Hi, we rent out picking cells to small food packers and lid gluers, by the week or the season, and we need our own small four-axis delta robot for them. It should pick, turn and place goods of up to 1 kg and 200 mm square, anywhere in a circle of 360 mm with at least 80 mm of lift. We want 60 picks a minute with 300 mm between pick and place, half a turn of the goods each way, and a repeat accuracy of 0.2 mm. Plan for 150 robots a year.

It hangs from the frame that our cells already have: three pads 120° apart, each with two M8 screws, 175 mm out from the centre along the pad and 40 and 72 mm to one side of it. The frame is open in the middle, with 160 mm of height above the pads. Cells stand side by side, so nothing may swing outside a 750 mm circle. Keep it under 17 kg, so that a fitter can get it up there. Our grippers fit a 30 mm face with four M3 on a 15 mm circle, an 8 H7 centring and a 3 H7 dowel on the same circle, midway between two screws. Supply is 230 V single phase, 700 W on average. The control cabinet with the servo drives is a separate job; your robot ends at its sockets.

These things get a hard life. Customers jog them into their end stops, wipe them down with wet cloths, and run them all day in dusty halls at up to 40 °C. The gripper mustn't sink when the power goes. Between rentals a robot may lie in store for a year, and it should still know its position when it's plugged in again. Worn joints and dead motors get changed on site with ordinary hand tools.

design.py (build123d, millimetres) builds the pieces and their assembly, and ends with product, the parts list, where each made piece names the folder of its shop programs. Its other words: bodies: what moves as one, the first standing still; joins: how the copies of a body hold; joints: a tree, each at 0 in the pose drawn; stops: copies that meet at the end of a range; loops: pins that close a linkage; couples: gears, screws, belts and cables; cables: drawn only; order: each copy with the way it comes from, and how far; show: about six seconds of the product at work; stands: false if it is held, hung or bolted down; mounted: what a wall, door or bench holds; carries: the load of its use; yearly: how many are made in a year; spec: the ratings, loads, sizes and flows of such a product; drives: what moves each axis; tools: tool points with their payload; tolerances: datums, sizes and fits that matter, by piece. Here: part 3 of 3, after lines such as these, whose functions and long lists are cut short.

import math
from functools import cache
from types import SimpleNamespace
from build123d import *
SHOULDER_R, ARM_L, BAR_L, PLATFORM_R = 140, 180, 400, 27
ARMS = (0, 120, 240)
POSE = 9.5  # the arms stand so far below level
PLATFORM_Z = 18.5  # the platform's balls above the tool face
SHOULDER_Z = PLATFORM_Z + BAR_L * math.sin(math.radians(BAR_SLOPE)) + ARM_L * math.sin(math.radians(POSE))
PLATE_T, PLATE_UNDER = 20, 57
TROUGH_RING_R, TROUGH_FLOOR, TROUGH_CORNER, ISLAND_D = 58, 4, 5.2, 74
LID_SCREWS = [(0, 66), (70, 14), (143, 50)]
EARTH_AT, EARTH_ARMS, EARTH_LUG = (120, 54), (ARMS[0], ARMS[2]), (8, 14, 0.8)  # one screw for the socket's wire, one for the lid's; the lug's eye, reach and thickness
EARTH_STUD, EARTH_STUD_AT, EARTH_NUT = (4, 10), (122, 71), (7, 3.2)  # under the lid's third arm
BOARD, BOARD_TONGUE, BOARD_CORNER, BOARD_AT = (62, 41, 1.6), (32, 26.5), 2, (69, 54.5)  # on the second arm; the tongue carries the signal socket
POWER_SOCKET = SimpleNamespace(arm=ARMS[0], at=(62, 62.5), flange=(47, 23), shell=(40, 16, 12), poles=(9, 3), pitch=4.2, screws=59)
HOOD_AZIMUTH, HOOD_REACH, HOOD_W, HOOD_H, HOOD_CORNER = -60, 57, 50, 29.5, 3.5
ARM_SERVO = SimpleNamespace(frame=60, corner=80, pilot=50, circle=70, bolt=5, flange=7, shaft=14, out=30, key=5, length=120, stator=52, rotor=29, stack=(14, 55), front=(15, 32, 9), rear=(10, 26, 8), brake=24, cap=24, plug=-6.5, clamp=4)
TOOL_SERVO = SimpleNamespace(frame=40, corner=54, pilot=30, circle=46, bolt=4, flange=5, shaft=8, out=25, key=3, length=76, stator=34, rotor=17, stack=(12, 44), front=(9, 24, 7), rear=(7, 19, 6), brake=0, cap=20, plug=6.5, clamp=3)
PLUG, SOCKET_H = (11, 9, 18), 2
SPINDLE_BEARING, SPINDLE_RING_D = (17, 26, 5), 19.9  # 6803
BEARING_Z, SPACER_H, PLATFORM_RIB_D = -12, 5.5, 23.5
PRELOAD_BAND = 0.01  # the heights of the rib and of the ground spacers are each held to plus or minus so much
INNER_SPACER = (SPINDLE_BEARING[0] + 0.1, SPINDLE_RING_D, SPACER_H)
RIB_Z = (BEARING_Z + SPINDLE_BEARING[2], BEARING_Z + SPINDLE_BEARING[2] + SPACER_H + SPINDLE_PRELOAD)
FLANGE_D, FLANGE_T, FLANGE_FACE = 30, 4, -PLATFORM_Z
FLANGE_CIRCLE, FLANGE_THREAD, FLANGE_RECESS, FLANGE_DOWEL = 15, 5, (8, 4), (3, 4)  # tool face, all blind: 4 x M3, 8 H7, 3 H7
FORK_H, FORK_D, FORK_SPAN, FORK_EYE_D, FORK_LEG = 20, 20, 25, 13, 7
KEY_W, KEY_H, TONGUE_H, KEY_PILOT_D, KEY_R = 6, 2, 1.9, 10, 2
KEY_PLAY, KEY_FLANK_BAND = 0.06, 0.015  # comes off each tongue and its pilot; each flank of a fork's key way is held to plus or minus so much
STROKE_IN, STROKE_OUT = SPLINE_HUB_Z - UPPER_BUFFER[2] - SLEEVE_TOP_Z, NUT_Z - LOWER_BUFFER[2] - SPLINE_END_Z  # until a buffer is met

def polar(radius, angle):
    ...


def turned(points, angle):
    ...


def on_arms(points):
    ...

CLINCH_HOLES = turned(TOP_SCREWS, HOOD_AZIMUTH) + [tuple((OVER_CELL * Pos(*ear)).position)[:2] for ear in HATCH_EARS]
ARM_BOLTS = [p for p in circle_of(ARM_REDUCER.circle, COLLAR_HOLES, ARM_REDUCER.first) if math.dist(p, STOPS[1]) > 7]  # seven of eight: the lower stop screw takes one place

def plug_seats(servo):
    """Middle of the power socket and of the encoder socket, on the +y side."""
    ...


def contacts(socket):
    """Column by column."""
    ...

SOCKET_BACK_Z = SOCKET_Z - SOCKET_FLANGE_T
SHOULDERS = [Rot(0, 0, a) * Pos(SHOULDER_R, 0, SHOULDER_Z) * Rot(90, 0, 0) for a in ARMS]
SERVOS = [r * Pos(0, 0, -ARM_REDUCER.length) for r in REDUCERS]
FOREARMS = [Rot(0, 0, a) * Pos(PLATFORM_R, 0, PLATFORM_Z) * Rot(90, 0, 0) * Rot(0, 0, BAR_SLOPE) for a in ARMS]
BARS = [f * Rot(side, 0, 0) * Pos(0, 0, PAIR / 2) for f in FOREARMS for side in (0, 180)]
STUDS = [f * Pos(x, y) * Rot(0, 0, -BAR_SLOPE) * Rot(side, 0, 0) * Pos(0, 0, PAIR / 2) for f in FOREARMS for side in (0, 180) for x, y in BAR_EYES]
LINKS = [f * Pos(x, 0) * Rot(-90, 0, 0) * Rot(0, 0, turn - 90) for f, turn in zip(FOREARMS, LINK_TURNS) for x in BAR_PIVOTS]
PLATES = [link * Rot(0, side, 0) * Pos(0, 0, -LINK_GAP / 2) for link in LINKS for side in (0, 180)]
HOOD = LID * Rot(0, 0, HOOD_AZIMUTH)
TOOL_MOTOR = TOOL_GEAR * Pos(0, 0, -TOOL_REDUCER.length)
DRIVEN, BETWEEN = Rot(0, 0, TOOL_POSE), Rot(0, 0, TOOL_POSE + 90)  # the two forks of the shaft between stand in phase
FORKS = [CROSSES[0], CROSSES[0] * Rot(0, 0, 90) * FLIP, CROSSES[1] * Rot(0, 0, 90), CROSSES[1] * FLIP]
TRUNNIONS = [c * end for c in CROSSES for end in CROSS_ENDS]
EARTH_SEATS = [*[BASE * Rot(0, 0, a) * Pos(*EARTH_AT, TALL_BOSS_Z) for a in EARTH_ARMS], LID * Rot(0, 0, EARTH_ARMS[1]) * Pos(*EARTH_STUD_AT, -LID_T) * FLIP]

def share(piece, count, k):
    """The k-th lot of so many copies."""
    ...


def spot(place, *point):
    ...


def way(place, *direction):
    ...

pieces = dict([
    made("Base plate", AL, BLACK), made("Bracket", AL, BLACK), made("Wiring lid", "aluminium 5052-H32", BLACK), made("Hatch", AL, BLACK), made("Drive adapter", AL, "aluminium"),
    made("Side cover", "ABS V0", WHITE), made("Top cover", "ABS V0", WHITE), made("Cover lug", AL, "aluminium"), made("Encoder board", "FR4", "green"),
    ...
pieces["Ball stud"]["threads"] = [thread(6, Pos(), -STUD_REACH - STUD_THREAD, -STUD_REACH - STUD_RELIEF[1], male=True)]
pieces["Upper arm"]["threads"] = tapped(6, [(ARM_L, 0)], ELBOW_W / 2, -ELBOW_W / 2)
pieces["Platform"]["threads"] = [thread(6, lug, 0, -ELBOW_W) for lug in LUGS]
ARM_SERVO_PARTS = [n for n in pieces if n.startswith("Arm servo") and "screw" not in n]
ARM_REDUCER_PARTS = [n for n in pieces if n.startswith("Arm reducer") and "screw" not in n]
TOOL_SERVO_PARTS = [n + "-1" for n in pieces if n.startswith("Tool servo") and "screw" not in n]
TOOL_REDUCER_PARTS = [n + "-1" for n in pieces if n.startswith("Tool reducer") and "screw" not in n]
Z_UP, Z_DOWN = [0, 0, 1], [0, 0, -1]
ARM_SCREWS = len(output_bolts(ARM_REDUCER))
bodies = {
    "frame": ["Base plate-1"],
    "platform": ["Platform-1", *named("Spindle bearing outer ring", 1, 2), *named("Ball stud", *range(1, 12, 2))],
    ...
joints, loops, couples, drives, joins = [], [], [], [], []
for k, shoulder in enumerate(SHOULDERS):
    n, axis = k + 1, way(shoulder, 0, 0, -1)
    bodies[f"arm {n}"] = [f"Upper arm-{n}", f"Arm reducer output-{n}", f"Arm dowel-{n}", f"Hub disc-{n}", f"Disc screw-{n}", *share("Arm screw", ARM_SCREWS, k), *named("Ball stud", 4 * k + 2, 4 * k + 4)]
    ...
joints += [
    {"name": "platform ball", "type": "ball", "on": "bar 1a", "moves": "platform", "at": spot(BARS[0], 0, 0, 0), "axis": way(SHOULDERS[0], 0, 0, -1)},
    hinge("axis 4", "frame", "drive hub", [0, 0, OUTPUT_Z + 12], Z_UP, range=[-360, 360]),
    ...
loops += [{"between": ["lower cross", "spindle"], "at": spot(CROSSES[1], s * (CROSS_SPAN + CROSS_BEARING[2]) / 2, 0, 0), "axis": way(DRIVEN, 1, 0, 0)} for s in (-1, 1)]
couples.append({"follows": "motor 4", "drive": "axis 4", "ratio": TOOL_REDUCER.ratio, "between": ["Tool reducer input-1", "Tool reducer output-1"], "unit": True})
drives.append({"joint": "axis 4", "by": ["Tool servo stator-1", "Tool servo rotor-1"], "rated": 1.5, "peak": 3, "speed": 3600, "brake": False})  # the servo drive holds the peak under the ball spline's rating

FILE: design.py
joins += [
    ["Tool servo rotor-1", "Tool reducer input-1", "clamp"], ["Hub dowel-1", "Drive hub-1", "press"], ["Spline shaft-1", "Spline hub-1", "clamp"],
    ["Power plug-4", "Tool servo housing-1", "press"], ["Encoder plug-4", "Tool servo cap-1", "press"],  # pushed on by hand and latched
    ["Shaft tube-1", "Nut sleeve-1", "glue"], ["Shaft tube-1", "End sleeve-1", "glue"], ["Spline nut-1", "Nut sleeve-1", "glue"], ["Nut key-1", "Nut sleeve-1", "glue"], ["Nut key-1", "Spline nut-1", "press"],
    ["Upper buffer-1", "Spline shaft-1", "press"], ["Lower buffer-1", "Spline shaft-1", "press"], ["Signal socket-1", "Encoder board-1", "solder"],
    *[[c, "Wiring lid-1", "press"] for c in ["Earth stud-1", *share("Clinch nut", len(CLINCH_HOLES), 0)]],
    *[[f"Cross pin-{t}", other, "press"] for t in range(1, 9) for other in (f"Cross-{(t + 3) // 4}", f"Cross bearing inner ring-{t}")],
    *[[f"Cross bearing outer ring-{t}", f"Fork-{f}", "press"] for t, f in enumerate((1, 2, 1, 2, 4, 3, 4, 3), 1)],
    *[[f"Spindle bearing {part} ring-{t}", seat, "press"] for t in (1, 2) for part, seat in (("inner", "Spindle-1"), ("outer", "Platform-1"))],
]


# ---------------------------------------------------------------- order of assembly
def put(copies, toward=None, travel=30):
    return {"put": [copies] if isinstance(copies, str) else copies, **({"from": toward, "travel": travel} if toward else {})}


def group(name, steps, toward, travel):
    return [{"group": name, "steps": steps}, put("@" + name, toward, travel)]


def fork_steps(k, *trunnions):
    """A fork's two bearings come in through its gap, and are pressed outward until their flanges seat."""
    return [{"put": [f"Cross bearing outer ring-{t}", f"Cross bearing inner ring-{t}"], "path": [way(TRUNNIONS[t - 1], 0, 0, -4), way(FORKS[k - 1], 0, 0, -20)]} for t in trunnions]


def pin_steps(k):
    """The cross lies between the inner rings; a pin goes through each, flush with the eye."""
    return [put(f"Cross pin-{t + 1}", way(TRUNNIONS[t], 0, 0, 1), 14) for t in range(4 * k, 4 * k + 4)]


order = [put("Base plate-1")]
for k, shoulder in enumerate(SHOULDERS):
    n, front, back = k + 1, way(shoulder, 0, 0, 1), way(shoulder, 0, 0, -1)
    order += group(f"shoulder {n}", [
        put(f"Bracket-{n}"), put(share("Bracket dowel", 2, k), Z_UP, 15),
        put([f"{p}-{n}" for p in ARM_REDUCER_PARTS], back), put(share("Arm reducer screw", len(ARM_BOLTS), k), back, 80),
        put([f"{p}-{n}" for p in ARM_SERVO_PARTS], back, 40), put(share("Arm servo screw", 4, k), back, 130), put(f"Arm clamp screw-{n}", Z_DOWN, 45),
        put([f"Power plug-{n}", f"Encoder plug-{n}"], Z_UP, 10),
        *group(f"upper arm {n}", [put(f"Upper arm-{n}"), put(f"Arm dowel-{n}", back, 15), put(f"Ball stud-{4 * k + 2}", front, 12), put(f"Ball stud-{4 * k + 4}", back, 12)], front, 20),
        put(share("Arm screw", ARM_SCREWS, k), front, 20), put(f"Hub disc-{n}", front, 10), put(f"Disc screw-{n}", front, 20), put(share("Stop screw", 2, k), front, 15),
    ], Z_DOWN, 40)
    order.append(put(share("Bracket screw", 3, k), Z_UP))
order += [
    put("Drive adapter-1", Z_UP, 15),
    *group("fourth drive", [
        put(TOOL_REDUCER_PARTS), put(TOOL_SERVO_PARTS, Z_UP, 35), put(share("Tool servo screw", 4, 0), Z_UP, 90), put("Tool clamp screw-1", way(HOOD, -1, 0, 0), 30),
        put(["Power plug-4", "Encoder plug-4"], way(HOOD, 1, 0, 0), 10),
        *group("pinned hub", [put("Drive hub-1"), put("Hub dowel-1", Z_UP, 12)], Z_DOWN, 12), put(share("Hub screw", 4, 0), Z_DOWN, 15),
        put("Fork-1", Z_DOWN, 10), put("Fork screw-1", Z_DOWN, 35), *fork_steps(1, 1, 3), put("Cross-1", Z_DOWN, 20),
        *group("spline head", [put("Spline hub-1"), put("Fork-2", Z_UP, 10), put("Fork screw-2", Z_UP, 35), *fork_steps(2, 2, 4)], Z_DOWN, 30), *pin_steps(0),
    ], Z_UP, 110),
    put(share("Tool reducer screw", 4, 0), Z_UP, 40),
    # the base is wired and tested while it is open; only the lid's earth wire, with its loop, goes to the lid
    *group("board", [put("Encoder board-1"), put(["Signal socket-1", "Signal seal-1"], Z_UP, 10)], Z_UP, 20), put(share("Board screw", 4, 0), Z_UP, 20),
    put(["Power socket-1", "Power seal-1"], Z_UP, 20), put(share("Socket screw", 2, 0), Z_UP, 20),
    *[put(share(piece, 2, 0), Z_UP, 20) for piece in ("Earth lug", "Earth lock washer", "Earth screw")], put("Lid gasket-1", Z_UP, 150),
    *group("lid", [
        put("Wiring lid-1"), put(share("Clinch nut", len(CLINCH_HOLES), 0), Z_DOWN, 8), put("Earth stud-1", Z_UP, 12), *[put(copy, Z_DOWN, 10) for copy in ("Earth lug-3", "Earth lock washer-3", "Earth nut-1")],
    ], Z_UP, 145),
    *[step for n in range(1, len(on_arms(LID_SCREWS)) + 1) for step in group(f"lid screw {n}", [put(f"Lid screw-{n}"), put(f"Lid lock washer-{n}", Z_DOWN, 12)], Z_UP, 20)],
    # platform and telescope are joined on the bench, and hang from the fourth drive by its clamp
    *group("centre shaft", [
        put("Platform-1"), put(["Spindle bearing outer ring-1", "Spindle bearing inner ring-1"], Z_DOWN, 12), put("Spindle-1", Z_DOWN), put("Inner spacer-1", Z_UP, 20),
        put(["Spindle bearing outer ring-2", "Spindle bearing inner ring-2"], Z_UP, 15), put("Inner spacer-2", Z_UP, 12),
        put("Fork-4", Z_UP, 10), put("Fork screw-4", Z_UP, 35), *fork_steps(4, 5, 7), *[put(f"Ball stud-{s + 1}", way(STUDS[s], 0, 0, 1), 10) for s in range(0, 12, 2)], put("Cross-2", Z_UP, 20),
        *group("telescope", [
            put(["Spline shaft-1", "Spline nut-1"]), put("Nut sleeve-1", Z_UP, 135), put("Nut key-1", way(BETWEEN, 1, 0, 0), 8), put("Upper buffer-1", Z_UP, 22), put("Lower buffer-1", Z_DOWN, 14),
            put("Guide bush-1", Z_DOWN, 10), put("Guide washer-1", Z_DOWN, 10), put("Guide screw-1", Z_DOWN, 15),
            put("Shaft tube-1", Z_DOWN, 175), put("End sleeve-1", Z_DOWN, 25), put("Fork-3", Z_DOWN, 10), put("Fork screw-3", Z_DOWN, 35), *fork_steps(3, 6, 8),
        ], Z_UP, 30),
        *pin_steps(1),
    ], Z_DOWN, 30),
    put("Spline screw-1", way(BETWEEN, 0, 1, 0), 20),
]
for b, place in enumerate(BARS):
    order += group(f"bar {b + 1}", [put(f"Forearm bar-{b + 1}"), put(share("Ball cup", 2, b), way(place, 0, 0, -1), 12), *[put(share(piece, 2, b), way(place, 0, 1, 0), 18) for piece in ("Pin sleeve", "Link pin")]], way(place, 0, 0, 1), 7)
for j in range(len(LINKS)):
    forearm, inner, outer = FOREARMS[j // 2], 2 * j + 1, 2 * j
    away = [way(forearm, -120 if j % 2 else 120, 0, 0), way(forearm, 0, 20, 0), way(forearm, 0, 0, -60), way(forearm, 0, -250, 0)]  # along the bars, then round them
    for p in (outer, inner):
        order.append({"group": f"link plate {p + 1}", "steps": [put(f"Link plate-{p + 1}"), put(share("Link bush", 2, p), way(PLATES[p], 0, 0, 1), 8)]})
        order.append({"group": f"link screw {p + 1}", "steps": [put(f"Link screw-{p + 1}"), *[put(f"{w}-{p + 1}", way(PLATES[p], 0, 0, 1), 16) for w in ("Link lock washer", "Link washer")]]})
    order += [{"put": [f"@link plate {inner + 1}"], "path": [way(forearm, 0, 4, 0), *away]}, put(f"@link plate {outer + 1}", way(forearm, 0, -1, 0), 20)]
    order += [{"put": [f"@link screw {inner + 1}"], "path": [way(forearm, 0, 15, 0), *away]}, put(f"@link screw {outer + 1}", way(forearm, 0, -1, 0), 20)]
for k, shoulder in enumerate(SHOULDERS):
    front, back = way(shoulder, 0, 0, 1), way(shoulder, 0, 0, -1)
    order += [put(f"Side gasket-{k + 1}", back, 200), *group(f"cover {k + 1}", [put(f"Side cover-{k + 1}"), put(share("Cover lug", 3, k), front, 12)], back, 200),
              {"put": share("Cover screw", 3, k), "path": [way(shoulder, 0, 0, 70), [0, 0, -150], way(shoulder, 300, 0, 0)]}]
order += [put("Hatch gasket-1", Z_UP, 10), put("Hatch-1", Z_UP, 10), put(share("Hatch screw", 2, 0), Z_UP, 12), put("Top gasket-1", Z_UP, 145), put("Top cover-1", Z_UP, 145), put(share("Top cover screw", 4, 0), Z_UP, 12)]


# ---------------------------------------------------------------- cables
# The cabinet (mains fuses, four servo drives, 24 V supply, controller, two-channel stop circuit) is left out: the cables end at the two sockets.
# 230 V 3~ PWM, 1.4 A at the rated torque, 4.2 A peak, from drives 1 to 3: power socket -> power cables 1 to 3 (4 x 0.5 mm2) -> arm servos.
# 230 V 3~ PWM, 1.1 A rated, 3.3 A peak, from drive 4: power socket -> power cable 4 (4 x 0.5 mm2) -> tool servo.
# 24 V, 3 x 0.3 A to lift, then 12 V to hold, from the drives' brake outputs: power socket -> a pair (0.14 mm2) in power cables 1 to 3 -> spring-applied brakes.
# 5 V, 0.1 A, and an RS-485 pair, from each drive's encoder port on poles of its own: signal socket -> encoder board -> encoder cables 1 to 4.
# The encoder cables' shields run through the board to the signal socket's shell, and through its four screws to the base.
# 3.6 V, 4 x 25 uA, from the AA lithium cell on the encoder board (2.4 Ah, over two years), which a diode and a resistor guard: encoder cables 1 to 4 -> turn counters, while the 5 V is off.
# Earth: each motor's earth core has a pole of its own, back to its drive. One more pole -> earth wire -> screw in the base; a second screw -> earth wire -> stud in the lid.
# Poles of the power socket: 12 phases, 6 brake, 4 motor earths, 1 base earth, 4 spare.
# The motor cables are fed through the brackets from the motors' side with bare crimped contacts, which then latch in the power socket, tipped on its side, or in the board's plugs.
# Heat: at the rated 12 N m an arm servo loses 11 W in its copper, 8 W in iron and gears and 2 W in its held brake. Reducer, bracket and closed cover pass it at 1.8 K/W,
# which leaves the motor at 78 C in a cell of 40 C. The tool servo's 16 W, at its rated torque, leave through its reducer and the base at 1.7 K/W. Each drive trips at 85 C in its encoder.
# The drives limit each motor's current, and short its windings while a brake is lifted by hand.
# The stop button, and the door of the guard that the robot works behind, cut the drives' torque and the brakes' supply in the cabinet.
POWER_D, ENCODER_D, CORE_D, EARTH_D, BEND = 5, 4.5, 1.3, 2.5, 3.15
POWER_LEVEL, ENCODER_LEVEL = PLATE_UNDER + 7, PLATE_UNDER + 12.8  # two layers in the trough
POWER_LANE, ENCODER_LANE, OVER_COLLAR, IN_CONTACT = 31.4, 38, 45.7, PLATE_UNDER + SOCKET_BACK_Z + 3
BOARD_PORTS = {"encoder 1": (-1, -13.4), "encoder 4": (-1, 0), "encoder 3": (-1, 13.4), "encoder 2": (1, -13.4)}  # edge, and place along it


def plan(azimuth, *points):
    """Points given along an arm (x out, y along its drive, z above the shoulder axes)."""
    return [Vector(x, y, z + SHOULDER_Z).rotate(Axis.Z, azimuth) for x, y, z in points]


def round_ring(radius, start, end, z):
    steps = math.ceil((end - start) / 30)
    return plan(0, *[(*polar(radius / math.cos(math.radians((end - start) / steps / 2)), start + (end - start) * k / steps), z) for k in range(steps + 1)])


def cable(diameter, finish, corners):
    """Straight runs between the corners, which are rounded to three diameters and more."""
    runs = [(b - a).normalized() for a, b in zip(corners, corners[1:])]
    through = [(corners[0], runs[0])]
    for corner, before, after in zip(corners[1:], runs, runs[1:]):
        half = math.radians(before.get_angle(after)) / 2
        lead = max(BEND * diameter * math.tan(half), 3)
        through.append((corner - before * lead, before))
        if half > 0.25:
            through.append((corner + (after - before).normalized() * lead * math.tan(half / 2), (before + after).normalized()))
        through.append((corner + after * lead, after))
    through.append((corners[-1], runs[-1]))
    kept = [p for k, p in enumerate(through) if not k or (p[0] - through[k - 1][0]).length > 0.5]
    return {"d": diameter, "finish": finish, "through": [["frame", [round(v, 3) for v in p], [round(v, 3) for v in d]] for p, d in kept]}


def plug_mouth(motor, servo, which, ahead):
    x, y, z = plug_seats(servo)[which]
    return [Vector(*spot(motor, x, y + SOCKET_H + PLUG[1] / 2, z + PLUG[2] / 2 + run)) for run in (0, ahead)]


def from_arm_servo(k, which, lane):
    """From the plug, over the reducer's collar, and back up through the bracket into the trough."""
    diameter, beside, lean, level = ((POWER_D, -1.3, 42, POWER_LEVEL), (ENCODER_D, 3.7, 58, ENCODER_LEVEL))[which]
    half, slant = BEND * diameter * math.tan(math.radians(33.75)), Vector(-math.cos(math.radians(lean)), 0, math.sin(math.radians(lean)))
    first = Vector(SHOULDER_R + beside, 27 - half, OVER_COLLAR)
    second = first + (slant * math.sin(math.radians(67.5)) - Vector(0, math.cos(math.radians(67.5)), 0)) * 2 * half
    third = second + (slant + Vector(0, 1, 0)).normalized() * (half + 6)
    out = (third.X + (lane - third.Y) * slant.X, lane, level)
    return plug_mouth(SERVOS[k], ARM_SERVO, which, 50) + plan(ARMS[k], (first.X, 70, OVER_COLLAR), first, second, third, out)


def from_tool_servo(which, level):
    side = (3.5, -3.5)[which]
    return plug_mouth(TOOL_MOTOR, TOOL_SERVO, which, 25) + plan(HOOD_AZIMUTH, (33, side, 109), (47.5, side, level + 20), (47.5, side, level))


def board_port(name, ahead):
    edge, y = BOARD_PORTS[name]
    return plan(ARMS[1], *[(BOARD_AT[0] + edge * (BOARD[0] / 2 + run), BOARD_AT[1] + y, z) for run, z in ((ahead, ENCODER_LEVEL - 1.2), (-0.6, ENCODER_LEVEL - 1.5))])


def pole(number, z):
    """Under a contact in the power socket's back."""
    x, y = contacts(POWER_SOCKET)[number]
    return plan(POWER_SOCKET.arm, (POWER_SOCKET.at[0] + x, POWER_SOCKET.at[1] + y, z))[0]


def power_cable(corners, first_pole, count):
    """The jacket ends short of the socket; its cores, two abreast and three high, turn under it and up into their contacts."""
    end, ahead, rows = corners[-1], (corners[-1] - corners[-2]).normalized(), POWER_SOCKET.poles[1]
    cores = []
    for k in range(count):
        column, row = divmod(k, rows)
        start = end + (Vector(-ahead.Y, ahead.X) * (0.5 - column) + Vector(0, 0, 1 - row)) * (CORE_D + 0.05)
        under = pole(first_pole + k, start.Z - SHOULDER_Z)
        cores.append(cable(CORE_D, "black rubber" if k else EARTH_JACKET, [start, start + ahead * ((under.X - start.X) / ahead.X), under, pole(first_pole + k, IN_CONTACT)]))
    return [cable(POWER_D, POWER_JACKET, corners), *cores]


def from_lug(seat, run):
    return [Vector(*spot(seat, -EARTH_LUG[1] - ahead, 0, EARTH_LUG[0] / 4)) for ahead in (0, run)]


def into_bay(k, lane, z):
    return plan(ARMS[k], (40 + lane / 20, lane, z), (54.5, -3, z))


POWER_JACKET, SIGNAL_JACKET, EARTH_JACKET = "orange rubber", "grey rubber", "green and yellow rubber"
ON_FLOOR, EARTH_LOOP = PLATE_UNDER + TROUGH_FLOOR + EARTH_D / 2, 88  # the loop lets the lid rise clear of the fourth drive
cables = [
    *power_cable(from_arm_servo(0, 0, 44) + plan(0, (87, 44, POWER_LEVEL)), 18, 6),
    *power_cable(from_arm_servo(1, 0, POWER_LANE) + into_bay(1, POWER_LANE, POWER_LEVEL) + plan(0, (2, 54, POWER_LEVEL), (20, 48.3, POWER_LEVEL), (28, 48.3, POWER_LEVEL)), 0, 6),
    *power_cable(from_arm_servo(2, 0, POWER_LANE) + into_bay(2, POWER_LANE, POWER_LEVEL) + round_ring(44.5, 85, 205, POWER_LEVEL)[::-1] + plan(0, (20, 42.8, POWER_LEVEL), (30, 42.8, POWER_LEVEL)), 6, 6),
    *power_cable(from_tool_servo(0, POWER_LEVEL) + plan(HOOD_AZIMUTH, (47.5, 28.5, POWER_LEVEL)) + plan(0, (47.5, 29, POWER_LEVEL), (56, 38, POWER_LEVEL)), 12, 4),
    cable(ENCODER_D, SIGNAL_JACKET, from_arm_servo(0, 1, ENCODER_LANE) + plan(0, (40, ENCODER_LANE, ENCODER_LEVEL)) + round_ring(39.6, 195, 345, ENCODER_LEVEL)[::-1] + board_port("encoder 1", 10)),
    cable(ENCODER_D, SIGNAL_JACKET, from_arm_servo(1, 1, BOARD_AT[1] + BOARD_PORTS["encoder 2"][1]) + board_port("encoder 2", 0)[1:]),
    cable(ENCODER_D, SIGNAL_JACKET, from_arm_servo(2, 1, ENCODER_LANE) + into_bay(2, ENCODER_LANE, ENCODER_LEVEL) + plan(ARMS[1], (-8, 54, ENCODER_LEVEL), (10, 53, ENCODER_LEVEL)) + board_port("encoder 3", 7)),
    cable(ENCODER_D, SIGNAL_JACKET, from_tool_servo(1, ENCODER_LEVEL) + round_ring(45.5, 205, 265, ENCODER_LEVEL)[::-1] + board_port("encoder 4", 8)),
    cable(EARTH_D, EARTH_JACKET, from_lug(EARTH_SEATS[0], 3.5) + plan(0, (91, 52, ON_FLOOR)) + [pole(24, ON_FLOOR), pole(24, IN_CONTACT)]),
    cable(EARTH_D, EARTH_JACKET, from_lug(EARTH_SEATS[1], EARTH_LOOP) + from_lug(EARTH_SEATS[2], EARTH_LOOP + EARTH_STUD_AT[0] - EARTH_AT[0])[::-1]),
]


def reach(x, y, down, turn, seconds):
    move = {"axis 4": turn}
    for n, azimuth in enumerate(ARMS, 1):
        out, side = turned([(x, y)], -azimuth)[0]
        out, drop = out + PLATFORM_R - SHOULDER_R, SHOULDER_Z - PLATFORM_Z + down
        span = math.hypot(out, drop)
        angle = math.atan2(drop, out) - math.acos((ARM_L**2 + span**2 + side**2 - BAR_L**2) / (2 * ARM_L * span))
        move[f"shoulder {n}"] = round(math.degrees(angle) - POSE, 1)
    return {"move": move, "seconds": seconds}


def held_height(bore, outside, datum_z, z):
    """The two faces of a ring that set the spindle bearings' preload."""
    middle = (bore + outside) / 4
    return {"general": "ISO 2768-mK", "datums": [[middle, 0, datum_z]], "features": [{"at": [middle, 0, z], "place": PRELOAD_BAND}]}


product = {
    "name": "Four-axis delta picking robot, 360 mm, 1 kg",
    "yearly": 150,
    "pieces": pieces,
    "bodies": bodies,
    "joins": joins,
    "joints": joints,
    "loops": loops,
    "couples": couples,
    "drives": drives,
    "stops": [{"joint": "telescope", "at": -STROKE_IN, "between": ["Nut sleeve-1", "Upper buffer-1"]}, {"joint": "telescope", "at": STROKE_OUT, "between": ["Spline nut-1", "Lower buffer-1"]}],
    "tools": [{"on": "Spindle-1", "at": [0, 0, PLATFORM_Z + FLANGE_FACE], "payload_kg": 1}],
    "carries": [{"on": ["Spindle-1"], "newtons": 60}],  # the payload, lifted at 5 g
    "cables": cables,
    "order": order,
    "show": [reach(-175, -40, 35, -180, 0.8), reach(-175, -40, 95, -180, 0.4), reach(-175, -40, 35, -180, 0.4), reach(175, 40, 0, 200, 1.2), reach(175, 40, 95, 200, 0.4), reach(175, 40, 0, 200, 0.4),
             reach(0, -180, 35, 90, 0.8), reach(0, -180, 95, 90, 0.4), reach(0, -180, 35, 90, 0.4), reach(0, 0, 0, 0, 0.8)],
    "tolerances": {"Fork": {"general": "ISO 2768-mK", "datums": [[KEY_W, 0, FORK_H], [KEY_PILOT_D / 2, 0, FORK_H - KEY_H / 2]],
                            "features": [{"at": [s * KEY_W / 2, KEY_PILOT_D / 2 + KEY_R, FORK_H - KEY_H / 2], "place": KEY_FLANK_BAND} for s in (-1, 1)]},
                   "Platform": held_height(PLATFORM_RIB_D, SPINDLE_BEARING[1], *RIB_Z[::-1]), "Inner spacer": held_height(*INNER_SPACER[:2], 0, SPACER_H)},
    "stands": False,
    "mounted": ["Base plate-1"],
    "spec": {"grams": 14500,
             "volts": 230, "watts": 700, "mates": [["Spindle-1", f"PCD {FLANGE_CIRCLE}"], ["Base plate-1", "M8"]],
             "loads": [{"joint": drive["joint"], "newton_metres": drive["peak"]} for drive in drives]},
}
